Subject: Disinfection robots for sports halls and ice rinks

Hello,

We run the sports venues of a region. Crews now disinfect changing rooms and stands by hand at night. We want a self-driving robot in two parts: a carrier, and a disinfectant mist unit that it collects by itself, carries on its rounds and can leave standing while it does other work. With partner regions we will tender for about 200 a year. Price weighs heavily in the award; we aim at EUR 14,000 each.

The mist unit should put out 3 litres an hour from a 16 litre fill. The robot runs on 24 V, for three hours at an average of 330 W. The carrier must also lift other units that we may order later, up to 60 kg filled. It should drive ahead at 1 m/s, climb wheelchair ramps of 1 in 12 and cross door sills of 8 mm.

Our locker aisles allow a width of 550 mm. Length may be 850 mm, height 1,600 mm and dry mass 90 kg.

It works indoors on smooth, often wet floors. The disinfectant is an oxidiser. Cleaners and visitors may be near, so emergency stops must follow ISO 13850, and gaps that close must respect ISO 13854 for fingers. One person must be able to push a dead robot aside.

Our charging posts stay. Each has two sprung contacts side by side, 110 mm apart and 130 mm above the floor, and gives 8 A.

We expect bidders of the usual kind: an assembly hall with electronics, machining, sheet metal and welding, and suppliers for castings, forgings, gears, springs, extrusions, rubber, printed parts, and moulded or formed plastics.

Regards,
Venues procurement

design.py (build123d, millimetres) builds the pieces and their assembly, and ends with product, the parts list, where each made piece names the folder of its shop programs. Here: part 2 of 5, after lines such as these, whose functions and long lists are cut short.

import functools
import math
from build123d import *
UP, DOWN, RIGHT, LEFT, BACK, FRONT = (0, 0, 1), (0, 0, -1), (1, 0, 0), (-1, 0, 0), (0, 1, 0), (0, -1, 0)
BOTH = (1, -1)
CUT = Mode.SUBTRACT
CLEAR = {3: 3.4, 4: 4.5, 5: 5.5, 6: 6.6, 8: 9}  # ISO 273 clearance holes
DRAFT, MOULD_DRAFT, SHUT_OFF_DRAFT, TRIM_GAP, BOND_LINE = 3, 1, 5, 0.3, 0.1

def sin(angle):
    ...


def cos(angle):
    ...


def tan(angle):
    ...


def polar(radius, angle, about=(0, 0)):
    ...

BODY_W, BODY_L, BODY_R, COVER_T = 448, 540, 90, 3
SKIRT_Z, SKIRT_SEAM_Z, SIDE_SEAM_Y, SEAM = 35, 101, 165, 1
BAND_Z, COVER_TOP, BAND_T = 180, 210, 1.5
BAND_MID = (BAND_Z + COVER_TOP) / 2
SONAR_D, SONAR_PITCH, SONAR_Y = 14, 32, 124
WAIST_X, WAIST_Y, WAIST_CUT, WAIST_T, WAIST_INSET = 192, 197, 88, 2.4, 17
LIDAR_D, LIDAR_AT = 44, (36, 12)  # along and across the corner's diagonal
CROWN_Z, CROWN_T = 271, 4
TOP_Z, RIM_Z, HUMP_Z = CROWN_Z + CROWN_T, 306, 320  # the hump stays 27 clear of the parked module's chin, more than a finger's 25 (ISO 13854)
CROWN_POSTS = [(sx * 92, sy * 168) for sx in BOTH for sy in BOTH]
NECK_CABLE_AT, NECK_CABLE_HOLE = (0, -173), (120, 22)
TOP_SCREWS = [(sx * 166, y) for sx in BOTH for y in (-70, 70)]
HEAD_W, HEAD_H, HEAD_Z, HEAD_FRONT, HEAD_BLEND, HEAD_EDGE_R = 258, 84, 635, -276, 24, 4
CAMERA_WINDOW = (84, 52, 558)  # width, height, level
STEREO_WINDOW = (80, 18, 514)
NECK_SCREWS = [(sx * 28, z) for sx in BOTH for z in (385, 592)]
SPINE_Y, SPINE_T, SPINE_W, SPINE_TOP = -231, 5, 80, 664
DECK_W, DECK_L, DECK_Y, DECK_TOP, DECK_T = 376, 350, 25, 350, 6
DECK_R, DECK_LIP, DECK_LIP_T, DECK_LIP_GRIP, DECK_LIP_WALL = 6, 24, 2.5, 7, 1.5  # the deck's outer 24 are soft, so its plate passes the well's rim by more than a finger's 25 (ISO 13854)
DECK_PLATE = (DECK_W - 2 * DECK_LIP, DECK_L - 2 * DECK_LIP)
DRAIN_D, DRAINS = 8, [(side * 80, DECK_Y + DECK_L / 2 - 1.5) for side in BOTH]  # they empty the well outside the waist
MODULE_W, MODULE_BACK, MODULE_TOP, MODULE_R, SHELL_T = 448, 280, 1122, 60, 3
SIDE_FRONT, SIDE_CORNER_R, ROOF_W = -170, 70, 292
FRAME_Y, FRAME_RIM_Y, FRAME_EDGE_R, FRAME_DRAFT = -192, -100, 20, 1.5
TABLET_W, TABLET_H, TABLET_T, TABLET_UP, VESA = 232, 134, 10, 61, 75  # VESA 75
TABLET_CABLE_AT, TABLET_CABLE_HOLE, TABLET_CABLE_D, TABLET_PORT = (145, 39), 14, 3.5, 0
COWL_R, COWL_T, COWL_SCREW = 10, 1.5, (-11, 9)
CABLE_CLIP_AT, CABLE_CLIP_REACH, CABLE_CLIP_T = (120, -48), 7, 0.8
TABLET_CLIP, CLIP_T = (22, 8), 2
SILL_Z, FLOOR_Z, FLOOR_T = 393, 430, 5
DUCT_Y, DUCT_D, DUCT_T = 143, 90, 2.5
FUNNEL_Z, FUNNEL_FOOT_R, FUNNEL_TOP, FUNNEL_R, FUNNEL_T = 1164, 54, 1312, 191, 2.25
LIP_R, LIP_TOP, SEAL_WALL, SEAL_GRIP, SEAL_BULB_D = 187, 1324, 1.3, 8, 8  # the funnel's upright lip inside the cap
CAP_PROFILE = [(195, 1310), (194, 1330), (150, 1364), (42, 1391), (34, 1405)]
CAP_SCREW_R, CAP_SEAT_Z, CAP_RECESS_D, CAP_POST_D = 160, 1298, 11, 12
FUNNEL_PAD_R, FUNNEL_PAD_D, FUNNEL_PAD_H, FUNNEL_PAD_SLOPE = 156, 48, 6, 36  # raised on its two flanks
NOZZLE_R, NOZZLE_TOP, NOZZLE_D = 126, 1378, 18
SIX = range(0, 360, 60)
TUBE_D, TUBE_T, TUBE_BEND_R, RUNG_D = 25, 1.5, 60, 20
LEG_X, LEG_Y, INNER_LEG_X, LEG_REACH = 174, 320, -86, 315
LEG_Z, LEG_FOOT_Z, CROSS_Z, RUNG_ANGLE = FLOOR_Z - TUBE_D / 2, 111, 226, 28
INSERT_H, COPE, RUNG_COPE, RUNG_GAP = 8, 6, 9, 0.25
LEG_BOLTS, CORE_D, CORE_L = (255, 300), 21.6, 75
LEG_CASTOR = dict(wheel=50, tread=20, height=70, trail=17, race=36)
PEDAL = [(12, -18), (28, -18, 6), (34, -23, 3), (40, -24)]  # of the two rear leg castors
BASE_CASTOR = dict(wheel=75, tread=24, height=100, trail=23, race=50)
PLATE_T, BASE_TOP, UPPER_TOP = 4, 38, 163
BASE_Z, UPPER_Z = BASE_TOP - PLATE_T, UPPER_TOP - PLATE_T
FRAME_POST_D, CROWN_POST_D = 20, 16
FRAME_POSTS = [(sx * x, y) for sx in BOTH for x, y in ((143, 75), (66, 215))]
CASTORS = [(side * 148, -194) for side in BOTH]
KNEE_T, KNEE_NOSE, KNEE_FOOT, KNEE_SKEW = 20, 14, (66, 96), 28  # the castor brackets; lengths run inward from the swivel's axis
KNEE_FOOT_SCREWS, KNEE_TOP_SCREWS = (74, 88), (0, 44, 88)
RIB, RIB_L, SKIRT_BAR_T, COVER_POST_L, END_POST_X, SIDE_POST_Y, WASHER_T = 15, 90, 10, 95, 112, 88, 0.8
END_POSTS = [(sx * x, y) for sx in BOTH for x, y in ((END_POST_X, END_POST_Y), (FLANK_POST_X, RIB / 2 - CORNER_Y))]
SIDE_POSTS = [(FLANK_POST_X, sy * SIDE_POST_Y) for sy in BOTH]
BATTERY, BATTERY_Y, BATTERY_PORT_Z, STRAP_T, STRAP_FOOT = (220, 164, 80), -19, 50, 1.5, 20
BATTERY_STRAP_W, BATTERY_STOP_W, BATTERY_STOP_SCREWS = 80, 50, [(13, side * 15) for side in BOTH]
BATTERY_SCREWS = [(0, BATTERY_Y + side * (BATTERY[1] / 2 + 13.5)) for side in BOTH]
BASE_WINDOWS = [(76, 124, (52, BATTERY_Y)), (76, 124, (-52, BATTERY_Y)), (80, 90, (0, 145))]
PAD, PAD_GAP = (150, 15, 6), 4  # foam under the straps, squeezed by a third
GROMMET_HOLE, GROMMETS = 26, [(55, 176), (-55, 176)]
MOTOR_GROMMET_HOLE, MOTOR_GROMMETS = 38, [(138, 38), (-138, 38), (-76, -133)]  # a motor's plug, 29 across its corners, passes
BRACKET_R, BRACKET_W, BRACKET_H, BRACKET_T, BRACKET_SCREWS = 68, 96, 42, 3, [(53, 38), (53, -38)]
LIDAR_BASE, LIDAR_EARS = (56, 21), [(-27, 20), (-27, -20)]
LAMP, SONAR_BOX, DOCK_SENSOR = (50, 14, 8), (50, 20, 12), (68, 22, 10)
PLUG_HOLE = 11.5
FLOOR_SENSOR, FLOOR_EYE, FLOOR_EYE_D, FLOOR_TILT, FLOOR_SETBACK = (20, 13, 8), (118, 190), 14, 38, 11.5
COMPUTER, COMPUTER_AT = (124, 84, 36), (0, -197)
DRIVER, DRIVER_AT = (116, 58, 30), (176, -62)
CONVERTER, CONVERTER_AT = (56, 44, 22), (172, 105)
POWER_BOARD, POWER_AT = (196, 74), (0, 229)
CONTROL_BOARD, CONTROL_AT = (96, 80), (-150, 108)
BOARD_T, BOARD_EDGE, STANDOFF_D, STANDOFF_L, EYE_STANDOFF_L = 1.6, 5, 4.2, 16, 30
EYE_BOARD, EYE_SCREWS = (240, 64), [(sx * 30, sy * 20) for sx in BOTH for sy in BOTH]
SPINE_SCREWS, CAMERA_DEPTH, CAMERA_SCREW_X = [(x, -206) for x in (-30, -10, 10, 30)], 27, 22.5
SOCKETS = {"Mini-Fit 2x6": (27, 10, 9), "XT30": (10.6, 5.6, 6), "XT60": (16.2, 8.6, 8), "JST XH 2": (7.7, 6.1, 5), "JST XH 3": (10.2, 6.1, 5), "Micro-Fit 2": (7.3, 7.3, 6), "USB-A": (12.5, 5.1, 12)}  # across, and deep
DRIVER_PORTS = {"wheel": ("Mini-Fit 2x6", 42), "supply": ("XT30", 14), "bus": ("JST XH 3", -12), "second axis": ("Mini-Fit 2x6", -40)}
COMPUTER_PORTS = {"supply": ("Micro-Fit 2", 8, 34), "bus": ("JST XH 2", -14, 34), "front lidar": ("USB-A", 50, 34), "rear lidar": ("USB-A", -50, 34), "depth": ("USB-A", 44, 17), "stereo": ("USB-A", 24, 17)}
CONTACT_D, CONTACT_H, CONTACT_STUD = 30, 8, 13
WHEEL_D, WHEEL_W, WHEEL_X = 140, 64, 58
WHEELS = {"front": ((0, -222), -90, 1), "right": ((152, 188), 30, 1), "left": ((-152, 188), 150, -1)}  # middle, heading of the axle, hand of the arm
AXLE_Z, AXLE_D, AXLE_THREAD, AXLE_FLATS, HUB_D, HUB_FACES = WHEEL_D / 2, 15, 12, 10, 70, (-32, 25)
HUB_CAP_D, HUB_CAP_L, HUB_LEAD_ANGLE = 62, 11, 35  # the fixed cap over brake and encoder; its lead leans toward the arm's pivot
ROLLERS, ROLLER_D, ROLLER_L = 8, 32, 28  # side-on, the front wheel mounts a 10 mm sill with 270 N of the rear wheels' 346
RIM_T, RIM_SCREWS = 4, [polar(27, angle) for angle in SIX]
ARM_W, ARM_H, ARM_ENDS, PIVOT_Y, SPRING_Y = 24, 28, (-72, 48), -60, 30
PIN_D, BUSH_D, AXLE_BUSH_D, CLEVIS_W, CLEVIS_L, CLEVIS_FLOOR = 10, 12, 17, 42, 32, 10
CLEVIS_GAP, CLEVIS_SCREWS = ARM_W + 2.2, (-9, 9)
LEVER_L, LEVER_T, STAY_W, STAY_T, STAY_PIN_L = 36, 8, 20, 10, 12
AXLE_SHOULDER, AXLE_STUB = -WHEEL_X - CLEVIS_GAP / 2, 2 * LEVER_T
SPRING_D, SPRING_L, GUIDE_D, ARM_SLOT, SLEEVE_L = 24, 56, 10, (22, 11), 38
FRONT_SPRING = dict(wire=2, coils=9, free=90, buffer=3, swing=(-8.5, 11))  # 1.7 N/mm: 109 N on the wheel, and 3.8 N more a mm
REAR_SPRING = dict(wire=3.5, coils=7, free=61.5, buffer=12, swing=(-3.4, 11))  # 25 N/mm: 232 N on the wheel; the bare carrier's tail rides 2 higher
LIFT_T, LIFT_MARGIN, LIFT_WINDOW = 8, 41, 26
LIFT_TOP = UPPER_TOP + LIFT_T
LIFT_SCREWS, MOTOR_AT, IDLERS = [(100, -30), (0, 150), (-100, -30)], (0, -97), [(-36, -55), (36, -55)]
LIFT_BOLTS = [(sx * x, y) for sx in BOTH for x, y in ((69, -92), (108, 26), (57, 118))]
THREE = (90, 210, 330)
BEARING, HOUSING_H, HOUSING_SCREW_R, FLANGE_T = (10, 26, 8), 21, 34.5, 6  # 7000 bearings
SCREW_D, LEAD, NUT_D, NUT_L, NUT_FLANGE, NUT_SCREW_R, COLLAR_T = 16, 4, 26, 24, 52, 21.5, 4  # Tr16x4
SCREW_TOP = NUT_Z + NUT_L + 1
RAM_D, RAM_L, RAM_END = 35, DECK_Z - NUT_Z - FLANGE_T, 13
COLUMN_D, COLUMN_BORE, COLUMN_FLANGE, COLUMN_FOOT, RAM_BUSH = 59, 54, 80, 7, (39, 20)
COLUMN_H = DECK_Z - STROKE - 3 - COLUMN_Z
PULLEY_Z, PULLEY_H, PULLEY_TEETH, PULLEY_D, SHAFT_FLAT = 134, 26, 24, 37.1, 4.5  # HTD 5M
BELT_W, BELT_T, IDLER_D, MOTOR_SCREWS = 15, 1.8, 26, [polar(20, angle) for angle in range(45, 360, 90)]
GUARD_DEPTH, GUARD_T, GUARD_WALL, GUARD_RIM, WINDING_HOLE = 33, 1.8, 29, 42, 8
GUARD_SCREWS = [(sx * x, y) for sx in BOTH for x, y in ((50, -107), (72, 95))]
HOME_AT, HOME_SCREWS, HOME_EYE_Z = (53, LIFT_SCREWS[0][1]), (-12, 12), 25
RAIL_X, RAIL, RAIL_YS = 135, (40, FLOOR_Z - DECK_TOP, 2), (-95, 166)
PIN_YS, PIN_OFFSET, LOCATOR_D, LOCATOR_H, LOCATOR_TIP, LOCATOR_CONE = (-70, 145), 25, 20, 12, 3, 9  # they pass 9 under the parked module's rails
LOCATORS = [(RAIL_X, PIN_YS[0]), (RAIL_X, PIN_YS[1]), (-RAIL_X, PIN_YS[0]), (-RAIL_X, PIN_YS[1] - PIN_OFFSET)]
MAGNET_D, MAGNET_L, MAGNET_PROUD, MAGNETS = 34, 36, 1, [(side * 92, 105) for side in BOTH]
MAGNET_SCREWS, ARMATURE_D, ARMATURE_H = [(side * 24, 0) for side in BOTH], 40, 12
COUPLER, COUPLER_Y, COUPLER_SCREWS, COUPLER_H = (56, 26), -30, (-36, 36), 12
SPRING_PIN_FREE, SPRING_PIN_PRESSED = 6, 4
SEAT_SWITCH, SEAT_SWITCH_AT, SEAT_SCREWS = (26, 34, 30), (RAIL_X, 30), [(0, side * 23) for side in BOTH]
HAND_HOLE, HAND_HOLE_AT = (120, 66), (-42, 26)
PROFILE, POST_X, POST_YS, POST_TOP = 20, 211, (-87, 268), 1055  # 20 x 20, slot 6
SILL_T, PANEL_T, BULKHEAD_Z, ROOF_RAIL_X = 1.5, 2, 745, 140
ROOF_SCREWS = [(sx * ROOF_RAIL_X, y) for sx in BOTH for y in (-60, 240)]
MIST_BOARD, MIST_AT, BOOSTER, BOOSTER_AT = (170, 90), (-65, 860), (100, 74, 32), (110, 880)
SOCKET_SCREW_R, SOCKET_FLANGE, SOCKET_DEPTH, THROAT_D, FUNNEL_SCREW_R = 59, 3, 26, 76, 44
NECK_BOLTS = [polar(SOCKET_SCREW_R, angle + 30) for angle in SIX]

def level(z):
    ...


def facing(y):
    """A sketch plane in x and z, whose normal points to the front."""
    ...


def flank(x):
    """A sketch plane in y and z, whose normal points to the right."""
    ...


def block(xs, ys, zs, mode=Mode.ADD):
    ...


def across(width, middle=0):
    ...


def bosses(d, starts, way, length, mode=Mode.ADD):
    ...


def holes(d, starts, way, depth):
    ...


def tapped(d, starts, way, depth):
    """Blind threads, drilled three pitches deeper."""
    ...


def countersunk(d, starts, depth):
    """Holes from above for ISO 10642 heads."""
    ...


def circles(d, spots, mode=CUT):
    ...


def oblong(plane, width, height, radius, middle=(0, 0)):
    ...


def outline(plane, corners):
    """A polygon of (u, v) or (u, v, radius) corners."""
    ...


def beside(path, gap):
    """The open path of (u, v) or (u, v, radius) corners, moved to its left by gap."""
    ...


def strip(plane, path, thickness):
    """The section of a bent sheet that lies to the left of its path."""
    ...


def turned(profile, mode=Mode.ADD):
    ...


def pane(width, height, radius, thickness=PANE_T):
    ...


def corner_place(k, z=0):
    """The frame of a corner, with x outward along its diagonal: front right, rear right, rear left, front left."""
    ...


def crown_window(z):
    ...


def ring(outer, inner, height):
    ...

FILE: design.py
def make_sill():
    """An angle, alike at both ends, so that one piece serves both sides."""
    x, length = MODULE_W / 2, MODULE_BACK - FRAME_RIM_Y - SEAM
    with BuildPart() as sill:
        extrude(strip(facing(0), [(x, SILL_Z), (x, FLOOR_Z, 2 * SILL_T), (x - 30, FLOOR_Z)], SILL_T), length / 2, both=True)
        holes(CLEAR[5], [(POST_X, y - sum(POST_YS) / 2, FLOOR_Z) for y in POST_YS], DOWN, SILL_T)
    return sill.part


def make_roof():
    with BuildPart() as roof:
        with BuildSketch():
            with Locations((0, (SIDE_FRONT + MODULE_BACK) / 2)):
                Rectangle(ROOF_W, MODULE_BACK - SIDE_FRONT)
            circles(DUCT_D + 2, [(0, DUCT_Y)])
            circles(CLEAR[4], ROOF_SCREWS + shifted(NECK_BOLTS, (0, DUCT_Y)))
        extrude(amount=SHELL_T)
    return roof.part


# Funnel


def funnel_body(wall, past=0):
    flare = (FUNNEL_R - FUNNEL_FOOT_R) / (FUNNEL_TOP - FUNNEL_Z)
    knee = FUNNEL_Z + (LIP_R - FUNNEL_FOOT_R) / flare
    line = beside([(0, FUNNEL_Z), (FUNNEL_FOOT_R, FUNNEL_Z, 6), (LIP_R, knee, 5), (LIP_R + 40 * tan(DRAFT), knee + 40)], wall)
    pad = Plane((FUNNEL_PAD_R, 0, FUNNEL_Z + (FUNNEL_PAD_R - FUNNEL_FOOT_R) / flare), BACK, (1, 0, -flare)).offset(FUNNEL_PAD_H - wall)
    crown = FUNNEL_PAD_D / 2 - wall * tan(FUNNEL_PAD_SLOPE / 2)
    with BuildPart() as body:
        turned([*line, (0, line[-1][1])])
        split(bisect_by=level(LIP_TOP + past), keep=Keep.BOTTOM)
        with Locations([Rot(0, 0, angle - 30) * pad.location for angle in (0, 180)]):
            Cone(crown + 2 * FUNNEL_PAD_H / tan(FUNNEL_PAD_SLOPE), crown, 2 * FUNNEL_PAD_H, align=(Align.CENTER, Align.CENTER, Align.MAX))
        with Locations([(*polar(CAP_SCREW_R, angle + 30), CAP_SEAT_Z + wall) for angle in SIX]):
            Cone(CAP_RECESS_D / 2 + wall + 50 * tan(8), CAP_RECESS_D / 2 + wall, 50, align=(Align.CENTER, Align.CENTER, Align.MAX), mode=CUT)
        fillet(body.edges(Select.NEW), FUNNEL_T + 1 - wall)
    return body.part


def make_funnel():
    with BuildPart() as funnel:
        add(funnel_body(0))
        add(funnel_body(FUNNEL_T, 1), mode=CUT)
        holes(THROAT_D, [(0, 0, FUNNEL_Z)], UP, FUNNEL_T)
        holes(4, [(*polar(FUNNEL_SCREW_R, angle - 30), FUNNEL_Z) for angle in THREE], UP, FUNNEL_T)
        holes(CLEAR[4], [(*polar(CAP_SCREW_R, angle + 30), CAP_SEAT_Z) for angle in SIX], UP, FUNNEL_T)
    return funnel.part


def cap_line(wall, past=0):
    (radius, z), *crown = CAP_PROFILE
    return beside([(radius + past * tan(DRAFT), z - past), *((*corner, r) for corner, r in zip(crown, (8, 12, 6, 8))), (0, crown[-1][1])], wall)


def cap_body(wall, past=0):
    line = cap_line(wall, past)
    with BuildPart() as body:
        turned([*line, (0, line[0][1])])
        with Locations([(*polar(NOZZLE_R, angle + 30), NOZZLE_TOP - wall) for angle in SIX]):
            Cone(NOZZLE_D / 2 + 5 - 0.8 * wall + 32 * tan(15), NOZZLE_D / 2 + 5 - 0.8 * wall, 32, align=(Align.CENTER, Align.CENTER, Align.MAX))
    return body.part


def make_funnel_cap():
    with BuildPart() as cap:
        add(cap_body(0))
        add(cap_body(FUNNEL_T, 1), mode=CUT)
        holes(NOZZLE_D, [(*polar(NOZZLE_R, angle + 30), NOZZLE_TOP) for angle in SIX], DOWN, FUNNEL_T)
    return cap.part


# Legs and castors


def bent_tube(reach, drop):
    """A tube that comes in level along -y to the origin, and turns down."""
    with BuildPart() as tube:
        with BuildLine():
            FilletPolyline((0, reach, 0), (0, 0, 0), (0, 0, -drop), radius=TUBE_BEND_R)
        with BuildSketch(facing(reach)):
            Circle(TUBE_D / 2)
            Circle(TUBE_D / 2 - TUBE_T, mode=CUT)
        sweep()
    return tube.part


def make_leg():
    with BuildPart() as leg:
        add(bent_tube(LEG_REACH, LEG_Z - LEG_FOOT_Z))
        holes(CLEAR[5], [(0, y, TUBE_D) for y in LEG_BOLTS], DOWN, 2 * TUBE_D)
    return leg.part


def make_inner_leg():
    with BuildPart() as leg:
        add(bent_tube(LEG_REACH, LEG_Z - CROSS_Z - COPE))
        holes(CLEAR[5], [(0, y, TUBE_D) for y in LEG_BOLTS], DOWN, 2 * TUBE_D)
        holes(TUBE_D, [(-TUBE_D, 0, CROSS_Z - LEG_Z)], RIGHT, 2 * TUBE_D)
    return leg.part


def make_cross_leg():
    with BuildPart() as leg:
        add(bent_tube(2 * LEG_X - COPE, CROSS_Z - LEG_FOOT_Z))
        holes(TUBE_D, [(0, 2 * LEG_X, TUBE_D)], DOWN, 2 * TUBE_D)
    return leg.part


def coped_tube(d, span, cope):
    with BuildPart() as tube:
        bosses(d, [(cope, 0, 0)], RIGHT, span - 2 * cope)
        holes(d - 2 * TUBE_T, [(0, 0, 0)], RIGHT, span)
        holes(TUBE_D, [(0, 0, TUBE_D), (span, 0, TUBE_D)], DOWN, 2 * TUBE_D)
    return tube.part


def make_rung():
    return coped_tube(RUNG_D, LEG_X + INNER_LEG_X - 2 * RUNG_GAP, RUNG_COPE)


def make_rear_tie():
    return coped_tube(TUBE_D, 2 * LEG_X, COPE)


def core_profile():
    return [(CORE_D / 2 - 1, CORE_L), (CORE_D / 2, CORE_L - 1), (CORE_D / 2, 0)]


def make_leg_core():
    """Plugs the leg's inner end, and keeps its bolts from crushing it."""
    with BuildPart() as core:
        turned([(0, CORE_L), *core_profile(), (0, 0)])
        holes(6, [(0, -TUBE_D, LEG_REACH - y) for y in LEG_BOLTS], BACK, 2 * TUBE_D)
    return core.part


def make_tube_insert():
    bore = TUBE_D / 2 - TUBE_T
    ribs = [(bore + out, INSERT_H + z + up) for z in (2, 10, 18) for out, up in ((-0.3, 0), (0.04, 0), (0.04, 4), (-0.3, 6))]
    with BuildPart() as insert:
        turned([(5, 0), (8.5, 0), (9.5, INSERT_H - 2), (TUBE_D / 2, INSERT_H - 2), (TUBE_D / 2, INSERT_H), (bore - 0.3, INSERT_H), *ribs, (bore - 1, INSERT_H + 25), (5, INSERT_H + 25)])
    return insert.part


def castor_stem(race, **_):
    """The origin is the face under the M10 stem."""
    with BuildPart() as stem:
        turned([(0, 15), (5, 15), (5, -5), (race / 2 - 7, -5), (race / 2 - 2, -11), (6, -11), (6, -19), (9, -19), (9, -21), (0, -21)])
        with BuildSketch():
            RegularPolygon(8.5, 6, major_radius=False)
        extrude(amount=-5)
    return stem.part


def castor_fork(wheel, tread, height, trail, race):
    axle, inner = wheel / 2 - height, tread / 2 + 1.5
    with BuildPart() as fork:
        turned([(6.05, -11.05), (race / 2, -11.05, 3), (race / 2, -18.95), (6.05, -18.95)])
        for y in (inner + 2, -inner):
            extrude(outline(facing(y), [(-race / 3, -17), (race / 3, -17), (trail + 9, -26, 6), (trail + 8, axle - 7, 6), (trail - 7, axle - 7, 6)]), 2)
        bosses(8, [(trail, -inner, axle)], BACK, 2 * inner)
        bosses(11, [(trail, inner + 2, axle), (trail, -inner - 4, axle)], BACK, 2)
    return fork.part


def castor_wheel(wheel, tread, **_):
    radius, half = wheel / 2, tread / 2
    side = [(4.05, half + 1.3), (8, half + 1.3), (9, half - 3), (radius - 9, half - 3), (radius - 8, half), (radius, half, 5)]
    with BuildPart() as part:
        turned(side + [(r, -z, *more) for r, z, *more in side[::-1]])
    return part.part


def make_tablet():
    with BuildPart() as tablet:
        extrude(oblong(Plane.XY, TABLET_W, TABLET_H, 7), TABLET_T)
        extrude(oblong(level(TABLET_T), TABLET_W - 3, TABLET_H - 3, 5.5), -1, mode=CUT)
        holes(4, [(sx * VESA / 2, sy * VESA / 2, 0) for sx in BOTH for sy in BOTH], UP, 7)
        block((TABLET_W / 2 - 6.5, TABLET_W / 2), across(8.3, TABLET_PORT), across(2.5, 5), CUT)  # USB-C
    return tablet.part


def make_tablet_glass():
    return pane(TABLET_W - 5.4, TABLET_H - 5.4, 4.3, 1)


def make_tablet_clip():
    """The origin is the lower left corner of the tablet's back."""
    with BuildPart() as clip:
        block((-CLIP_T, TABLET_CLIP[0]), (-CLIP_T, TABLET_CLIP[1]), (0, TABLET_T + CLIP_T))
        fillet(clip.edges().filter_by(Axis.Z), 1.5)
        block((0, TABLET_W), (0, TABLET_H), (0, TABLET_T), CUT)
    return clip.part


def make_cable_cowl():
    """It roofs the hole of the tablet's cable, and is open down the brow."""
    with BuildPart() as cowl:
        extrude(oblong(Plane.XY, 27, 20, 4, (-2, 3)), COWL_T)
        for radius, mode in ((COWL_R, Mode.ADD), (COWL_R - COWL_T, CUT)):
            revolve(outline(Plane.XY, [(0, -7), (radius, -7), (radius, radius, radius - 2), (0, radius)]), Axis.Y, -180, mode=mode)
        holes(CLEAR[3], [(*COWL_SCREW, 0)], UP, COWL_T)
    return cowl.part


def make_cable_clip():
    """The origin is under its screw."""
    eye, width = (CABLE_CLIP_REACH, -4, TABLET_CABLE_D / 2 + CABLE_CLIP_T), 8
    with BuildPart() as clip:
        block((-3.5, CABLE_CLIP_REACH), across(width), (0, 2 * CABLE_CLIP_T))
        bosses(TABLET_CABLE_D + 2 * CABLE_CLIP_T, [eye], BACK, width)
        holes(TABLET_CABLE_D, [eye], BACK, width)
        holes(CLEAR[3], [(0, 0, 0)], UP, 2 * CABLE_CLIP_T)
    return clip.part


def make_leg_castor_stem():
    return castor_stem(**LEG_CASTOR)


def make_leg_castor_fork():
    return castor_fork(**LEG_CASTOR)


def make_leg_castor_wheel():
    return castor_wheel(**LEG_CASTOR)


def make_locking_castor_stem():
    return castor_stem(**LEG_CASTOR)


def make_locking_castor_fork():
    """Its pedal locks wheel and swivel. It stays down, also while the module is carried, and is lifted only to wheel the module by hand"""
    with BuildPart() as fork:
        add(castor_fork(**LEG_CASTOR))
        extrude(strip(Plane.XZ, PEDAL, 2), LEG_CASTOR["tread"] / 2, both=True)  # drawn in one with the fork
    return fork.part


def make_locking_castor_wheel():
    return castor_wheel(**LEG_CASTOR)


def make_base_castor_stem():
    return castor_stem(**BASE_CASTOR)


def make_base_castor_fork():
    return castor_fork(**BASE_CASTOR)


def make_base_castor_wheel():
    return castor_wheel(**BASE_CASTOR)


# Carrier frame


def wheel_place(name):
    at, heading, _ = WHEELS[name]
    return Pos(*at) * Rot(0, 0, heading) * Pos(-WHEEL_X, 0)


def on_arm(name, y):
    """The place on the floor under a swing arm, at y from its axle."""
    return wheel_place(name) * Pos(0, WHEELS[name][2] * y)


def spot(place, *point):
    return tuple((place * Pos(*point)).position)


def shifted(spots, by):
    return [(x + by[0], y + by[1]) for x, y in spots]


def board_holes(size):
    columns = (-1, 0, 1) if size[0] > 150 else (-1, 1)
    return [(i * (size[0] / 2 - BOARD_EDGE), j * (size[1] / 2 - BOARD_EDGE)) for i in columns for j in BOTH]


def ears(size):
    return [(side * (size[0] / 2 + 6), 0) for side in BOTH]


def boxes_on_upper_plate():
    drivers = [Pos(side * DRIVER_AT[0], DRIVER_AT[1], UPPER_TOP) * Rot(0, 0, 90) for side in BOTH]
    return [("Computer", COMPUTER, [Pos(*COMPUTER_AT, UPPER_TOP)]), ("Servo driver", DRIVER, drivers), ("Converter", CONVERTER, [Pos(*CONVERTER_AT, UPPER_TOP) * Rot(0, 0, 90)])]


def battery_stops():
    return [Pos(0, BATTERY_Y, BASE_TOP) * Rot(0, 0, angle) * Pos(BATTERY[0] / 2, 0) for angle in (0, 180)]


def castor_places():
    """The frames of the castor brackets, with x from the swivel's axis toward the foot."""
    return [Pos(*at) * Rot(0, 0, 90 + side * KNEE_SKEW) for side, at in zip(BOTH, CASTORS)]


def frame_screws(along):
    """The screws of the frame posts, and those at these distances along the castor brackets."""
    return FRAME_POSTS + [spot(place, x, 0)[:2] for place in castor_places() for x in along]


def make_base_plate():
    half = [(82, -187, 4), (87, -165, 40), (111, -141, 40), (140, -128, 40), (180, -128, 15), (180, 72, 15), (89, 228, 10)]
    with BuildPart() as plate:
        with BuildSketch():
            add(outline(Plane.XY, half + [(-x, *rest) for x, *rest in half[::-1]]))
            add([oblong(Plane.XY, width, length, 12, middle) for width, length, middle in BASE_WINDOWS], mode=CUT)
            with Locations([wheel_place(name) * Pos(WHEEL_X, 0) for name in WHEELS]):
                RectangleRounded(2 * WHEEL_X - ARM_W, HUB_D, 6, mode=CUT)  # room for the hubs' caps
            circles(CLEAR[6], frame_screws(KNEE_FOOT_SCREWS) + [spot(on_arm(name, PIVOT_Y + y))[:2] for name in WHEELS for y in CLEVIS_SCREWS])
            circles(CLEAR[5], [spot(on_arm(name, SPRING_Y))[:2] for name in WHEELS])
            circles(4, BATTERY_SCREWS + [spot(stop, *screw)[:2] for stop in battery_stops() for screw in BATTERY_STOP_SCREWS])
        extrude(amount=PLATE_T)
    return plate.part


def lift_outline(margin):
    with BuildSketch() as sketch:
        Polygon(*LIFT_SCREWS, MOTOR_AT, align=None)
        offset(amount=margin)
    return sketch.sketch


def make_upper_plate():
    inset = COVER_T + 0.5
    with BuildPart() as plate:
        with BuildSketch():
            RectangleRounded(BODY_W - 2 * inset, BODY_L - 2 * inset, BODY_R - inset)
            add(lift_outline(LIFT_WINDOW), mode=CUT)
            with Locations((0, -BODY_L / 2)):
                RectangleRounded(DOCK_SENSOR[0] + 20, 40, 6, mode=CUT)
            circles(CLEAR[6], frame_screws(KNEE_TOP_SCREWS) + CROWN_POSTS)
            circles(GROMMET_HOLE, GROMMETS)
            circles(MOTOR_GROMMET_HOLE, MOTOR_GROMMETS)
            circles(4, [(side * x, side * y) for x, y in END_POSTS + SIDE_POSTS for side in BOTH] + LIFT_BOLTS)
            circles(3, GUARD_SCREWS)
            circles(4, [spot(corner_place(k), *screw)[:2] for k in range(4) for screw in BRACKET_SCREWS])
            circles(4, [spot(place, *ear)[:2] for _, size, places in boxes_on_upper_plate() for place in places for ear in ears(size)])
            circles(STANDOFF_D, shifted(board_holes(POWER_BOARD), POWER_AT) + shifted(board_holes(CONTROL_BOARD), CONTROL_AT))
        extrude(amount=PLATE_T)
    return plate.part


def make_crown_plate():
    with BuildPart() as plate:
        with BuildSketch():
            RectangleRounded(BODY_W + 2, BODY_L + 2, BODY_R + 1)
            add(crown_window(0), mode=CUT)
            with Locations(NECK_CABLE_AT):
                SlotOverall(NECK_CABLE_HOLE[0] + 4, NECK_CABLE_HOLE[1] + 4, mode=CUT)
            circles(CLEAR[6], CROWN_POSTS)
            circles(DRAIN_D, DRAINS)
            circles(4, TOP_SCREWS + SPINE_SCREWS)
        extrude(amount=CROWN_T)
    return plate.part


def pillar(d, length, thread, depth):
    with BuildPart() as post:
        bosses(d, [(0, 0, 0)], UP, length)
        tapped(thread, [(0, 0, 0)], UP, depth)
        tapped(thread, [(0, 0, length)], DOWN, depth)
    return post.part


def make_frame_post():
    return pillar(FRAME_POST_D, UPPER_Z - BASE_TOP, 6, 15)


def make_crown_post():
    return pillar(CROWN_POST_D, CROWN_Z - WAIST_T - UPPER_TOP, 6, 15)


def make_castor_bracket():
    """A knee that reaches over the castor and stands on the base plate, so both plates take a blow on the wheel in their own planes."""
    (toe, heel), seat = KNEE_FOOT, BASE_CASTOR["height"]
    with BuildPart() as bracket:
        extrude(outline(Plane.XZ, [(-KNEE_NOSE, seat, 3), (toe, seat, 16), (toe, BASE_TOP), (heel, BASE_TOP), (heel, UPPER_Z), (-KNEE_NOSE, UPPER_Z)]), KNEE_T / 2, both=True)
        tapped(10, [(0, 0, seat)], UP, 19)
        tapped(6, [(x, 0, BASE_TOP) for x in KNEE_FOOT_SCREWS], UP, 15)
        tapped(6, [(x, 0, UPPER_Z) for x in KNEE_TOP_SCREWS], DOWN, 15)
    return bracket.part


def make_cover_rib():
    with BuildPart() as rib:
        block(across(RIB), across(RIB), (-RIB_L, 0))
        tapped(4, [(0, 0, 0)], DOWN, 13)
    return rib.part


def make_cover_post():
    """A ratchet with a 50 mm bit reaches its screw under the skirt while the carrier stands on its wheels; the screw stays in the post."""
    with BuildPart() as post:
        block(across(RIB), across(RIB), (-COVER_POST_L, 0))
        holes(CLEAR[5], [(0, 0, 0)], DOWN, COVER_POST_L)
    return post.part


def make_skirt_bar():
    with BuildPart() as bar:
        Box(2 * END_POST_X - RIB - 1, SKIRT_BAR_T, RIB)
    return bar.part


def make_strap_pad():
    return pane(*PAD[:2], 1, -PAD[2])


def hat(span, height, width, thickness, shoulder, splay=0):
    """A strap over a span, with a foot at each side."""
    x = span / 2 + splay
    half = [(-x - STRAP_FOOT - thickness, 0), (-x, 0, 2 * thickness), (-span / 2, height, shoulder)]
    with BuildPart() as strap:
        extrude(strip(Plane.XZ, half + [(-u, *rest) for u, *rest in half[::-1]], thickness), width / 2, both=True)
        holes(CLEAR[4], [(side * (x + 13), 0, 0) for side in BOTH], UP, thickness)
    return strap.part


def make_battery_strap():
    """The battery slides out under it to the right, once the side cover and one stop are off."""
    return hat(BATTERY[1] + 1, BATTERY[2] + PAD_GAP, BATTERY_STRAP_W, STRAP_T, STRAP_T)


def make_battery_stop():
    with BuildPart() as stop:
        extrude(strip(Plane.XZ, [(0, STRAP_FOOT), (0, 0, 2 * STRAP_T), (STRAP_FOOT, 0)], STRAP_T), BATTERY_STOP_W / 2, both=True)
        holes(CLEAR[4], [(*screw, 0) for screw in BATTERY_STOP_SCREWS], UP, STRAP_T)
    return stop.part


def make_corner_bracket():
    section = [(BRACKET_R - 22, 0), (BRACKET_R, 0, 2 * BRACKET_T), (BRACKET_R, BRACKET_H, 2 * BRACKET_T), (2, BRACKET_H)]
    with BuildPart() as bracket:
        extrude(strip(Plane.XZ, section, BRACKET_T), BRACKET_W / 2, both=True)
        holes(CLEAR[4], [(*screw, 0) for screw in BRACKET_SCREWS], UP, BRACKET_T)
        holes(PLUG_HOLE, [(BRACKET_R, 0, BAND_MID - UPPER_TOP - 2)], LEFT, BRACKET_T)  # for the lamp's plug
        holes(9, [(*screw, BRACKET_H) for screw in BRACKET_SCREWS], DOWN, BRACKET_T)  # for the driver
        holes(3, [(*screw, BRACKET_H) for screw in shifted(LIDAR_EARS, LIDAR_AT)], DOWN, BRACKET_T)
    return bracket.part


def camera_screws():
    return [(side * CAMERA_SCREW_X, window[2]) for window in (CAMERA_WINDOW, STEREO_WINDOW) for side in BOTH]


def make_neck_spine():
    with BuildPart() as spine:
        extrude(strip(flank(0), [(SPINE_Y, SPINE_TOP), (SPINE_Y, TOP_Z, 2.5 * SPINE_T), (SPINE_Y + 42, TOP_Z)], SPINE_T), SPINE_W / 2, both=True)
        for d, spots in ((4, NECK_SCREWS), (CLEAR[3], camera_screws()), (STANDOFF_D, shifted(EYE_SCREWS, (0, HEAD_Z)))):
            holes(d, [(x, SPINE_Y, z) for x, z in spots], BACK, SPINE_T)
        holes(CLEAR[4], [(*screw, TOP_Z) for screw in SPINE_SCREWS], UP, SPINE_T)
    return spine.part


def make_charging_contact():
    """The lug is screwed to the end of its stud, metal on metal. z runs outward from the cover's face."""
    with BuildPart() as contact:
        turned([(0, CONTACT_H), (CONTACT_D / 2 - 2, CONTACT_H), (CONTACT_D / 2, CONTACT_H - 2), (CONTACT_D / 2, 0), (4, 0), (4, -3), (5, -3), (5, 0.8 - CONTACT_STUD), (4.2, -CONTACT_STUD), (0, -CONTACT_STUD)])
        tapped(4, [(0, 0, -CONTACT_STUD)], UP, 10)
    return contact.part


def circuit_board(size, radius, screws):
    with BuildPart() as board:
        extrude(oblong(Plane.XY, *size, radius), BOARD_T)
        holes(3.2, [(*screw, 0) for screw in screws], UP, BOARD_T)
    return board.part


def make_power_board():
    return circuit_board(POWER_BOARD, 3, board_holes(POWER_BOARD))


def make_control_board():
    return circuit_board(CONTROL_BOARD, 3, board_holes(CONTROL_BOARD))

def make_mist_board():
    return circuit_board(MIST_BOARD, 3, board_holes(MIST_BOARD))


def make_eye_board():
    return circuit_board(EYE_BOARD, 30, EYE_SCREWS)


# Wheel units


def make_swing_arm():
    """The origin is on the wheel's axle."""
    with BuildPart() as arm:
        extrude(oblong(flank(0), ARM_ENDS[1] - ARM_ENDS[0], ARM_H, 5, (sum(ARM_ENDS) / 2, 0)), ARM_W / 2, both=True)
        holes(AXLE_BUSH_D, [(-ARM_W / 2, 0, 0)], RIGHT, ARM_W)
        holes(BUSH_D, [(-ARM_W / 2, PIVOT_Y, 0)], RIGHT, ARM_W)
        chamfer([edge for edge in arm.edges().filter_by(GeomType.CIRCLE) if edge.is_closed], 0.4)
        with BuildSketch():
            with Locations((0, SPRING_Y)):
                SlotOverall(*ARM_SLOT, rotation=90)
        extrude(amount=ARM_H, both=True, mode=CUT)
    return arm.part


def make_clevis():
    """Its tall inner cheek carries the stay."""
    pin, outer, inner = AXLE_Z - BASE_TOP, CLEVIS_W / 2, CLEVIS_GAP / 2
    low, high = pin + 11, pin + LEVER_L + 10
    with BuildPart() as clevis:
        extrude(outline(Plane.XZ, [(-outer, 0), (outer, 0), (outer, low), (inner, low), (inner, CLEVIS_FLOOR, 6.5), (-inner, CLEVIS_FLOOR, 6.5), (-inner, high), (-outer, high)]), CLEVIS_L / 2, both=True)
        holes(PIN_D, [(-outer, 0, pin)], RIGHT, CLEVIS_W)
        holes(8, [(-outer, 0, pin + LEVER_L)], RIGHT, outer - inner)
        holes(6, [(0, y, 0) for y in CLEVIS_SCREWS], UP, CLEVIS_FLOOR)
    return clevis.part


def make_torque_lever():
    """It sits on the axle's two flats. Lever, stay and arm make a parallelogram, so the motor's torque neither lifts the wheel nor presses it down."""
    with BuildPart() as lever:
        with BuildSketch():
            with Locations((0, LEVER_L / 2)):
                SlotCenterToCenter(LEVER_L, 2 * AXLE_THREAD, rotation=90)
            add(Circle(AXLE_THREAD / 2 + 0.1, mode=Mode.PRIVATE) & Rectangle(AXLE_FLATS + 0.1, AXLE_D, mode=Mode.PRIVATE), mode=CUT)
            circles(8, [(0, LEVER_L)])
        extrude(amount=LEVER_T)
    return lever.part


def make_stay():
    with BuildPart() as stay:
        with BuildSketch():
            SlotCenterToCenter(-PIVOT_Y, STAY_W)
            circles(BUSH_D, [(side * PIVOT_Y / 2, 0) for side in BOTH])
        extrude(amount=STAY_T)
    return stay.part


def make_stay_pin():
    """The origin is on the end of its shoulder."""
    with BuildPart() as pin:
        turned([(0, -13), (3.3, -13), (4, -12.3), (4, 0), (PIN_D / 2 - 0.02, 0), (PIN_D / 2 - 0.02, STAY_PIN_L), (8, STAY_PIN_L), (8, STAY_PIN_L + 7, 0.6), (0, STAY_PIN_L + 7)])
        with BuildSketch(level(STAY_PIN_L + 7)):
            RegularPolygon(2.5, 6, major_radius=False)
        extrude(amount=-4, mode=CUT)
    return pin.part


def pivot_pin_profile():
    radius, end = (PIN_D - 0.04) / 2, CLEVIS_W + 3.5
    return [(radius - 0.6, end), (radius, end - 0.6), (radius, 0), (7, 0), (7, -2)]


def make_pivot_pin():
    profile = pivot_pin_profile()
    with BuildPart() as pin:
        turned([(0, profile[0][1]), *profile, (0, profile[-1][1])])
        turned([(4, CLEVIS_W + 0.1), (6, CLEVIS_W + 0.1), (6, CLEVIS_W + 1.15), (4, CLEVIS_W + 1.15)], CUT)  # DIN 6799 size 8
    return pin.part


def flanged_bush(bore, outer):
    with BuildPart() as bush:
        turned([(bore / 2, 1), (outer / 2 + 3, 1), (outer / 2 + 3, 0), (outer / 2 + 0.02, 0), (outer / 2 + 0.02, -8), (bore / 2, -8)])
    return bush.part


def make_pivot_bush():
    return flanged_bush(PIN_D, BUSH_D)


def make_axle_bush():
    return flanged_bush(AXLE_D, AXLE_BUSH_D)


def make_circlip():
    with BuildPart() as clip:
        add(ring(16, 8, 1))
        block((0, 8), across(6.5), (0, 1), CUT)
    return clip.part


def make_front_spring():
    return ring(SPRING_D, SPRING_D - 2 * FRONT_SPRING["wire"], SPRING_L)


def make_rear_spring():
    return ring(SPRING_D, SPRING_D - 2 * REAR_SPRING["wire"], SPRING_L)


def make_spring_guide():
    return pillar(GUIDE_D, AXLE_Z + ARM_H / 2 + SPRING_L - BASE_TOP, 5, 12)


def make_spring_cap():
    return ring(SPRING_D + 4, CLEAR[5], PLATE_T)


def make_front_buffer():
    return ring(2 * GUIDE_D, GUIDE_D + 1, FRONT_SPRING["buffer"])


def make_rear_buffer():
    return ring(2 * GUIDE_D, GUIDE_D + 1, REAR_SPRING["buffer"])


def make_bump_sleeve():
    return ring(GUIDE_D + 4, GUIDE_D - 0.4, SLEEVE_L)


def make_hub_stator():
    """Axle, collar, the cap over brake and encoder, and the core with motor and planet carrier; z runs outward from the wheel's middle."""
    tip, collar, journal = AXLE_SHOULDER - AXLE_STUB, AXLE_SHOULDER + CLEVIS_GAP, AXLE_D / 2 - 0.02
    back, face = HUB_FACES
    cap, core = back - 0.5, HUB_D / 2 - 3.5
    with BuildPart() as stator:
        turned([(0, tip), (AXLE_THREAD / 2 - 0.8, tip), (AXLE_THREAD / 2, tip + 0.8), (AXLE_THREAD / 2, AXLE_SHOULDER), (journal - 0.3, AXLE_SHOULDER), (journal, AXLE_SHOULDER + 0.3),
                (journal, collar), (12, collar), (12, cap - HUB_CAP_L), (HUB_CAP_D / 2, cap - HUB_CAP_L, 1), (HUB_CAP_D / 2, cap), (25, cap),
                (25, back + 5), (core, back + 5), (core, face - 8), (8, face - 8), (8, face - 3), (0, face - 3)])
        for side in BOTH:
            block((side * AXLE_FLATS / 2, side * AXLE_D), across(AXLE_D), (tip, AXLE_SHOULDER), CUT)
    return stator.part


def make_hub_rotor():
    """The drum with the ring gear."""
    back, face = HUB_FACES
    radius, bore = HUB_D / 2 - 0.03, HUB_D / 2 - 3
    with BuildPart() as rotor:
        turned([(25.05, back), (radius, back, 2), (radius, face, 1), (0, face), (0, face - 2.9), (8.05, face - 2.9), (8.05, face - 7.9), (bore, face - 7.9), (bore, back + 4.9), (25.05, back + 4.9)])
        holes(4, [(*screw, face) for screw in RIM_SCREWS], DOWN, 7.2)
    return rotor.part


def make_omni_rim():
    """Two rows of barrel rollers, half a pitch apart, on their carrier."""
    # Each roller turns on a pin of its own, so that the wheel runs sideways freely
    radius, seat, reach, half = WHEEL_D / 2, (WHEEL_D - ROLLER_D) / 2, ROLLER_L / 2, HUB_FACES[1] + RIM_T
    with BuildPart() as roller:
        with BuildSketch():
            with BuildLine():
                tip = math.sqrt(radius**2 - reach**2)
                ThreePointArc((tip, -reach), (radius, 0), (tip, reach))
                Polyline((tip, reach), (seat, reach), (seat, -reach), (tip, -reach))
            make_face()
        revolve(axis=Axis((seat, 0, 0), BACK))
        for side in BOTH:
            block((HUB_D / 2 - 2, seat + 4), (side * reach, side * (reach + 2)), across(9))
    with BuildPart() as rim:
        Cylinder(radius - ROLLER_D - 0.5, 2 * half)
        for row in BOTH:
            with Locations((0, 0, row * (WHEEL_W - ROLLER_D) / 2)), PolarLocations(0, ROLLERS, 90 + (row < 0) * 180 / ROLLERS):
                add(roller.part)
        holes(HUB_D, [(0, 0, -half)], UP, 2 * half - RIM_T)
        holes(40, [(0, 0, half)], DOWN, RIM_T)
        holes(CLEAR[4], [(*screw, half) for screw in RIM_SCREWS], DOWN, RIM_T)
    return rim.part


# Lift


def round_about(centres, radius):
    return [polar(radius, angle, centre) for centre in centres for angle in THREE]


def make_lift_base():
    with BuildPart() as base:
        with BuildSketch():
            add(lift_outline(LIFT_MARGIN))
            circles(22, LIFT_SCREWS)
            circles(26.3, [MOTOR_AT])
            circles(CLEAR[5], shifted(MOTOR_SCREWS, MOTOR_AT))
            circles(CLEAR[4], LIFT_BOLTS)
            circles(5, round_about(LIFT_SCREWS, HOUSING_SCREW_R))
            circles(3, [(HOME_AT[0], HOME_AT[1] + y) for y in HOME_SCREWS])
            with Locations(IDLERS):
                SlotOverall(22, 8.4, rotation=90, mode=CUT)
        extrude(amount=LIFT_T)
    return base.part


def guard_body(wall):
    """The belt guard upside down, on the sheet that it is drawn from."""
    with BuildPart() as body:
        block(across(BODY_W), across(BODY_W), (-10, GUARD_T - wall))
        extrude(Pos(0, 0, GUARD_T - wall) * lift_outline(GUARD_WALL - wall), GUARD_DEPTH - GUARD_T, taper=DRAFT)
        fillet(body.edges().group_by(Axis.Z)[-1], 5 - wall)
    return body.part


def guard_trim(side):
    with BuildSketch() as trim:
        add(lift_outline(GUARD_RIM))
        with Locations((-side * (BODY_W + SEAM) / 2, 0)):
            Rectangle(BODY_W, BODY_L, mode=Mode.INTERSECT)
    return trim.sketch


def guard_half(side):
    """Each half drops into the battery's bay, and leaves by its side."""
    with BuildPart() as guard:
        add(guard_body(0))
        add(guard_body(GUARD_T), mode=CUT)
        extrude(guard_trim(side), GUARD_DEPTH, mode=Mode.INTERSECT)
        holes(CLEAR[3], [(*screw, 0) for screw in GUARD_SCREWS], UP, GUARD_T)
        holes(CLEAR[5], [(*bolt, 0) for bolt in LIFT_BOLTS], UP, GUARD_T)  # room for the bolts' tips
    return guard.part


def make_right_guard():
    """With the battery out, a hex key goes through its hole into the right lift screw's end screw: 13.5 turns clockwise set the module down and pull the magnets off."""
    x, y = LIFT_SCREWS[0]
    with BuildPart() as guard:
        add(guard_half(1))
        holes(WINDING_HOLE, [(-x, y, GUARD_DEPTH)], DOWN, GUARD_T)
    return guard.part


def make_left_guard():
    return guard_half(-1)


def housing_profiles():
    """Outside from the top down, and bore from the foot up."""
    seat, pilot = BEARING[1] / 2, COLUMN_BORE / 2 - 0.02
    return ([(17.5, HOUSING_H), (18, HOUSING_H - 0.5), (18, FLANGE_T + 3), (pilot - 0.5, FLANGE_T + 3), (pilot, FLANGE_T + 2.5), (pilot, FLANGE_T), (COLUMN_FLANGE / 2, FLANGE_T), (COLUMN_FLANGE / 2, 0)],
            [(seat + 0.5, 0), (seat, 0.5), (seat, 2 * BEARING[2]), (11, 2 * BEARING[2]), (11, HOUSING_H)])


def make_bearing_housing():
    outside, bore = housing_profiles()
    with BuildPart() as housing:
        turned(outside + bore)
        holes(CLEAR[5], [(*screw, 0) for screw in round_about([(0, 0)], HOUSING_SCREW_R)], UP, FLANGE_T)
    return housing.part


def column_profiles():
    """Outside and bush seat from the top down, and bore from the foot up."""
    seat, lip = RAM_BUSH[0] / 2, COLUMN_H - RAM_BUSH[1]
    return ([(seat + 3, COLUMN_H), (seat + 3.5, COLUMN_H - 0.5), (seat + 3.5, lip + 6), (COLUMN_D / 2, lip + 1), (COLUMN_D / 2, COLUMN_FOOT), (COLUMN_FLANGE / 2, COLUMN_FOOT), (COLUMN_FLANGE / 2, 0)],
            [(seat + 0.5, COLUMN_H), (seat, COLUMN_H - 0.5), (seat, lip), (RAM_D / 2 + 0.5, lip), (RAM_D / 2 + 0.5, lip - 2)],
            [(COLUMN_BORE / 2 + 0.5, 0), (COLUMN_BORE / 2, 0.5), (COLUMN_BORE / 2, lip - 2)])


def make_guide_column():
    """It is centred on the bearing housing and guides the ram in its bush, so the lead screw bears only thrust."""
    outside, seat, bore = column_profiles()
    with BuildPart() as column:
        turned(outside + bore + seat[::-1])
        holes(CLEAR[5], [(*screw, 0) for screw in round_about([(0, 0)], HOUSING_SCREW_R)], UP, COLUMN_FOOT)
        holes(10, [(COLUMN_FLANGE / 2, 0, HOME_EYE_Z - FLANGE_T)], LEFT, COLUMN_FLANGE)  # for grease, and for the home switch's beam
    return column.part


def make_ram_bush():
    return ring(RAM_BUSH[0] + 0.06, RAM_D, RAM_BUSH[1])


def make_bearing_inner():
    return ring(15.1, BEARING[0], BEARING[2])


def make_bearing_outer():
    return ring(BEARING[1], 15.2, BEARING[2])


def make_lift_screw():
    """The origin is the shoulder on the upper bearing."""
    shoulder = LIFT_TOP + 2 * BEARING[2]
    top, foot = SCREW_TOP - shoulder, PULLEY_Z + 0.5 - shoulder
    with BuildPart() as screw:
        turned([(0, foot), (4.5, foot), (5, foot + 0.5), (5, 0), (7, 0), (7, 3), (SCREW_D / 2, 4), (SCREW_D / 2, top), (0, top)])
        block((SHAFT_FLAT, 6), across(10), (foot, foot + PULLEY_H), CUT)
        holes(5, [(0, 0, top)], DOWN, 14)
        holes(5, [(0, 0, foot)], UP, 14)
    return screw.part


def make_lift_nut():
    bore, body = SCREW_D / 2 + 0.03, NUT_D / 2 - 0.03
    with BuildPart() as nut:
        turned([(bore, 0), (NUT_FLANGE / 2, 0), (NUT_FLANGE / 2, FLANGE_T), (body, FLANGE_T), (body, NUT_L), (bore, NUT_L)])
        holes(4, [(*screw, 0) for screw in round_about([(0, 0)], NUT_SCREW_R)], UP, FLANGE_T)
    return nut.part


def ram_profiles():
    radius = RAM_D / 2 - 0.04
    return ([(radius - 0.5, RAM_L), (radius, RAM_L - 0.5), (radius, FLANGE_T), (NUT_FLANGE / 2, FLANGE_T), (NUT_FLANGE / 2, 0)],
            [(NUT_D / 2 + 0.5, 0), (NUT_D / 2, 0.5), (NUT_D / 2, NUT_L - 4), (12.5, NUT_L - 3), (12.5, RAM_L - RAM_END)])


def make_lift_ram():
    outside, bore = ram_profiles()
    with BuildPart() as ram:
        turned([*outside, *bore, (4, RAM_L - RAM_END), (4, RAM_L)])
        holes(CLEAR[4], [(*screw, 0) for screw in round_about([(0, 0)], NUT_SCREW_R)], UP, FLANGE_T)
    return ram.part


def collar_profile():
    return [(10.5, COLLAR_T), (11, COLLAR_T - 0.5), (11, 0)]


def make_stop_collar():
    """Ends the stroke; it runs clear of the ram."""
    with BuildPart() as collar:
        turned([(0, COLLAR_T), *collar_profile(), (0, 0)])
        countersunk(5, [(0, 0, COLLAR_T)], COLLAR_T)
    return collar.part


def make_pulley_spacer():
    return ring(14, 10.2, LIFT_TOP - PULLEY_Z - PULLEY_H)


def make_pulley():
    with BuildPart() as pulley:
        with BuildSketch():
            Circle(PULLEY_D / 2)
            with PolarLocations(PULLEY_D / 2 - 0.6, PULLEY_TEETH):
                Circle(1.55, mode=CUT)
        extrude(amount=BELT_W + 3)
        bosses(PULLEY_D + 5, [(0, 0, 0), (0, 0, BELT_W + 2)], UP, 1)
        bosses(26, [(0, 0, 0)], UP, PULLEY_H)
        holes(BEARING[0] + 0.02, [(0, 0, 0)], UP, PULLEY_H)
        holes(4, [(0, 0, PULLEY_H - 4)], RIGHT, 14)
    return pulley.part


def belt_loop(depth):
    """The belt's outline at a depth from its toothed side; the tensioners bear on its back."""
    pulleys = [(Vector(centre), PULLEY_D / 2 + depth) for centre in (*LIFT_SCREWS, MOTOR_AT)]
    idlers = [(Vector(centre), depth - BELT_T - IDLER_D / 2) for centre in IDLERS]
    wheels, spans = [*pulleys[:3], idlers[0], pulleys[3], idlers[1]], []
    for (a, ra), (b, rb) in zip(wheels, wheels[1:] + wheels[:1]):
        out = (b - a).normalized().rotate(Axis.Z, -math.degrees(math.acos((ra - rb) / (b - a).length)))
        spans.append((a + out * ra, b + out * rb))
    with BuildSketch() as loop:
        with BuildLine():
            for (start, end), (onward, _) in zip(spans, spans[1:] + spans[:1]):
                Line(start, end)
                TangentArc(end, onward, tangent=end - start)
        make_face()
    return loop.sketch


def make_lift_belt():  # drawn without its teeth
    with BuildPart() as belt:
        extrude(belt_loop(BELT_T), BELT_W, dir=UP)
        extrude(belt_loop(0), BELT_W, dir=UP, mode=CUT)
    return belt.part


def make_tensioner_stud():
    """The origin is on the underside of the lift base."""
    foot = PULLEY_Z - UPPER_TOP
    with BuildPart() as stud:
        turned([(0, 19), (4, 19), (4, 0), (9, 0), (9, foot + 18.1), (5, foot + 18.1), (5, foot - 0.1), (8, foot - 0.1), (8, foot - 2), (0, foot - 2)])
    return stud.part


def make_tensioner_roller():
    return ring(IDLER_D, 10.06, 18)


def make_lift_motor():
    with BuildPart() as motor:
        turned([(5.03, -2), (13, -2), (13, 0), (26, 0), (26, 38), (28.5, 38), (28.5, 48), (28, 48), (28, 88), (28.5, 88), (28.5, 98), (21, 98), (21, 112, 2), (0, 112), (0, 20.1), (5.03, 20.1)])
        holes(5, [(*screw, 0) for screw in MOTOR_SCREWS], UP, 11)
    return motor.part


def make_lift_motor_shaft():
    foot = PULLEY_Z + 2 - LIFT_TOP
    with BuildPart() as shaft:
        bosses(BEARING[0], [(0, 0, foot)], UP, 20 - foot)
        block((SHAFT_FLAT, 6), across(10), (foot, foot + PULLEY_H), CUT)
    return shaft.part


def make_home_switch():
    with BuildPart() as switch:
        block(across(11), across(32), (0, 3))
        block(across(11), across(16), (0, 31))
        bosses(6, [(5.5, 0, HOME_EYE_Z)], RIGHT, 1)
        holes(CLEAR[3], [(0, y, 0) for y in HOME_SCREWS], UP, 3)
    return switch.part


def magnet_screws():
    return [screw for at in MAGNETS for screw in shifted(MAGNET_SCREWS, at)]


def make_deck():
    """Its screws are tightened with the rams run in, where each finds its own place in a clearance hole."""
    with BuildPart() as deck:
        with BuildSketch():
            add(oblong(Plane.XY, *DECK_PLATE, DECK_R, (0, DECK_Y)))
            add(oblong(Plane.XY, COUPLER[0] + 1, COUPLER[1] + 1, 3.5, (0, COUPLER_Y)), mode=CUT)
            add(oblong(Plane.XY, *HAND_HOLE, 10, HAND_HOLE_AT), mode=CUT)
            circles(8.3, LOCATORS)
            circles(CLEAR[8], LIFT_SCREWS)
            circles(MAGNET_D + 1, MAGNETS)
            circles(12.5, [SEAT_SWITCH_AT])
            circles(4, magnet_screws() + [(x, COUPLER_Y) for x in COUPLER_SCREWS] + shifted(ears(HAND_HOLE), HAND_HOLE_AT) + shifted(SEAT_SCREWS, SEAT_SWITCH_AT))
        extrude(amount=DECK_T)
    return deck.part


def make_deck_lip():
    """Its channel grips the plate's edge; the web carries the bellows, and folds up over a finger that lies on the well's rim. The origin is on the underside of the plate."""
    (width, length), wall, grip, bead = DECK_PLATE, DECK_LIP_WALL, DECK_LIP_GRIP, 3
    with BuildPart() as lip:
        extrude(oblong(Plane.XY, DECK_W, DECK_L, DECK_R), DECK_T)
        fillet(lip.edges().group_by(Axis.Z)[-1], 2)
        extrude(oblong(level(DECK_LIP_T), DECK_W - 2 * bead, DECK_L - 2 * bead, DECK_R - bead), DECK_T, mode=CUT)
        extrude(oblong(level(-wall), width + 2 * wall, length + 2 * wall, DECK_R + wall), DECK_T + 2 * wall)
        extrude(oblong(level(0.1), width, length, DECK_R), DECK_T - 0.2, mode=CUT)
        extrude(oblong(level(-wall), width - 2 * grip, length - 2 * grip, 2), DECK_T + 2 * wall, mode=CUT)
    return lip.part


def make_deck_cover():
    """It closes the hand hole over the deck's two plugs."""
    with BuildPart() as cover:
        extrude(oblong(Plane.XY, HAND_HOLE[0] + 24, HAND_HOLE[1] + 8, 10), STRAP_T)
        holes(CLEAR[4], [(*ear, 0) for ear in ears(HAND_HOLE)], UP, STRAP_T)
    return cover.part


def make_seat_switch():
    """The module's rail presses the plunger flush. The coupler's pins touch 4 before that, the make contacts close at 3, and the break contacts open at 2. The origin is on the underside of the deck."""
    with BuildPart() as switch:
        extrude(oblong(Plane.XY, *SEAT_SWITCH[:2], 3), -SEAT_SWITCH[2])
        extrude(oblong(Plane.XY, 16, SEAT_SWITCH[1] + 22, 3), -3)
        bosses(10, [(0, 0, 0)], UP, DECK_T)
        holes(CLEAR[4], [(*ear, 0) for ear in SEAT_SCREWS], DOWN, 3)
    return switch.part


def make_locating_pin():
    with BuildPart() as pin:
        turned([(0, LOCATOR_H), (LOCATOR_TIP / 2, LOCATOR_H), (LOCATOR_D / 2, LOCATOR_H - LOCATOR_CONE), (LOCATOR_D / 2, 0), (3.1, 0), (3.1, -3), (4, -3), (4, -15), (3, -16), (0, -16)])
    return pin.part


def make_latch_magnet():
    """It holds without current, and its bare pole stands proud of the deck's paint. The origin is on the underside of the deck."""
    with BuildPart() as magnet:
        bosses(MAGNET_D, [(0, 0, DECK_T + MAGNET_PROUD)], DOWN, MAGNET_L)
        with BuildSketch():
            SlotOverall(60, MAGNET_D + 2)
            circles(CLEAR[4], MAGNET_SCREWS)
        extrude(amount=-3)
    return magnet.part


def make_armature():
    """A ground plate that floats on its rubber-mounted stud, and so lies flat on the pole."""
    with BuildPart() as armature:
        turned([(0, 0), (ARMATURE_D / 2 - 1, 0), (ARMATURE_D / 2, 1), (ARMATURE_D / 2, 8), (8, 8), (8, ARMATURE_H), (3, ARMATURE_H), (3, ARMATURE_H + 12), (0, ARMATURE_H + 12)])
    return armature.part


def make_armature_post():
    return pillar(CROWN_POST_D, RAIL[1] - MAGNET_PROUD - ARMATURE_H, 6, 15)


def coupler_half(behind, d, proud):
    with BuildPart() as half:
        extrude(oblong(level(-behind), *COUPLER, 3), behind + COUPLER_H - proud)
        extrude(oblong(Plane.XY, 84, COUPLER[1] + 4, 4), 3)
        bosses(d, [(x, y, COUPLER_H) for x in (-18, -6, 6, 18) for y in (-6, 6)], DOWN, proud)
        holes(CLEAR[4], [(x, 0, 0) for x in COUPLER_SCREWS], UP, 3)
    return half.part


def make_deck_coupler():
    """Flat pads that wipe clean."""
    return coupler_half(20, 9, 0.5)


def make_module_coupler():
    """Its spring pins point down, and stand pressed in by the pads."""
    return coupler_half(20, 4, SPRING_PIN_FREE - SPRING_PIN_PRESSED)


# Bought electrical units


def cased_unit(size, fins, ports=()):
    length, width, height = size
    with BuildPart() as unit:
        extrude(oblong(Plane.XY, length, width, 3), height)
        extrude(oblong(Plane.XY, length + 24, width - 10, 3), 2)
        holes(CLEAR[4], [(*ear, 0) for ear in ears(size)], UP, 2)
        for side in BOTH:
            for k in range(fins):
                block(across(length - 10), across(5, side * width / 2), across(2.5, 7 + 5 * k), CUT)
        for kind, x, y, turn in ports:
            with Locations((x, y, height)):
                Box(*SOCKETS[kind], rotation=(0, 0, turn), align=(Align.CENTER, Align.CENTER, Align.MAX), mode=CUT)
    return unit.part


def make_computer():
    return cased_unit(COMPUTER, 5, [(*port, 0) for port in COMPUTER_PORTS.values()])


def make_servo_driver():
    return cased_unit(DRIVER, 4, [(kind, x, 0, 90) for kind, x in DRIVER_PORTS.values()])


def make_converter():
    return cased_unit(CONVERTER, 3)


def make_booster():
    return cased_unit(BOOSTER, 5)


def make_battery():
    with BuildPart() as battery:
        block(across(BATTERY[0]), across(BATTERY[1]), (0, BATTERY[2]))
        fillet(battery.edges(), 4)
        with Locations(flank(BATTERY[0] / 2)), Locations((0, BATTERY_PORT_Z)):
            Box(*SOCKETS["XT60"], align=(Align.CENTER, Align.CENTER, Align.MAX), mode=CUT)
        bosses(4.5, [(BATTERY[0] / 2 - 1, side * 3.6, BATTERY_PORT_Z) for side in BOTH], LEFT, SOCKETS["XT60"][2])
    return battery.part


def make_lidar():
    with BuildPart() as lidar:
        d, height = LIDAR_BASE
        turned([(0, 0), (d / 2, 0), (d / 2, height), (LIDAR_D / 2, height), (LIDAR_D / 2, 36), (LIDAR_D / 2 - 1.5, 38), (LIDAR_D / 2 - 2.5, 64, 3), (0, 64)])
        bosses(14, [(*ear, 0) for ear in LIDAR_EARS], UP, 3)
        holes(CLEAR[3], [(*ear, 0) for ear in LIDAR_EARS], UP, 3)
    return lidar.part


def make_corner_lamp():
    with BuildPart() as lamp:
        extrude(oblong(Plane.XY, *LAMP[:2], 3), LAMP[2])
        bosses(8, [(x, 0, LAMP[2]) for x in (-16, 0, 16)], UP, 2)
        block(across(6.2), across(4.9, -2), (0, 4.5), CUT)
    return lamp.part


def make_sonar():
    with BuildPart() as sonar:
        extrude(oblong(Plane.XY, *SONAR_BOX[:2], 3), -SONAR_BOX[2])
        bosses(SONAR_D, [(side * SONAR_PITCH / 2, 0, 0) for side in BOTH], UP, COVER_T + BAND_T)
        holes(SONAR_D - 3, [(side * SONAR_PITCH / 2, 0, COVER_T + BAND_T) for side in BOTH], DOWN, 0.6)
        for side in BOTH:  # the bus goes in at either end
            block(across(9, side * SONAR_BOX[0] / 2), across(10.2), across(4.9, -SONAR_BOX[2] / 2), CUT)
    return sonar.part


def make_dock_sensor():
    with BuildPart() as sensor:
        extrude(oblong(Plane.XY, *DOCK_SENSOR[:2], 2), -DOCK_SENSOR[2])
        bosses(7, [(x, 0, 0) for x in (-20, 0, 20)], UP, 2)
        block(across(8.2, -22), across(4.9, 8), across(9, -DOCK_SENSOR[2]), CUT)
    return sensor.part


def make_range_sensor():
    return make_dock_sensor()


def make_floor_sensor():
    """It looks along -z, and has its socket in the +x end."""
    length, width, depth = FLOOR_SENSOR
    with BuildPart() as sensor:
        extrude(oblong(Plane.XY, length, width, 1), depth)
        bosses(8, [(0, 0, 0)], DOWN, 3)
        block(across(9, length / 2), across(10.2), across(4.9, depth / 2), CUT)
    return sensor.part


def wedge_seat():
    return Plane((0, 0, 0), (cos(FLOOR_TILT), 0, sin(FLOOR_TILT)), (-sin(FLOOR_TILT), 0, cos(FLOOR_TILT))).offset(FLOOR_SETBACK)
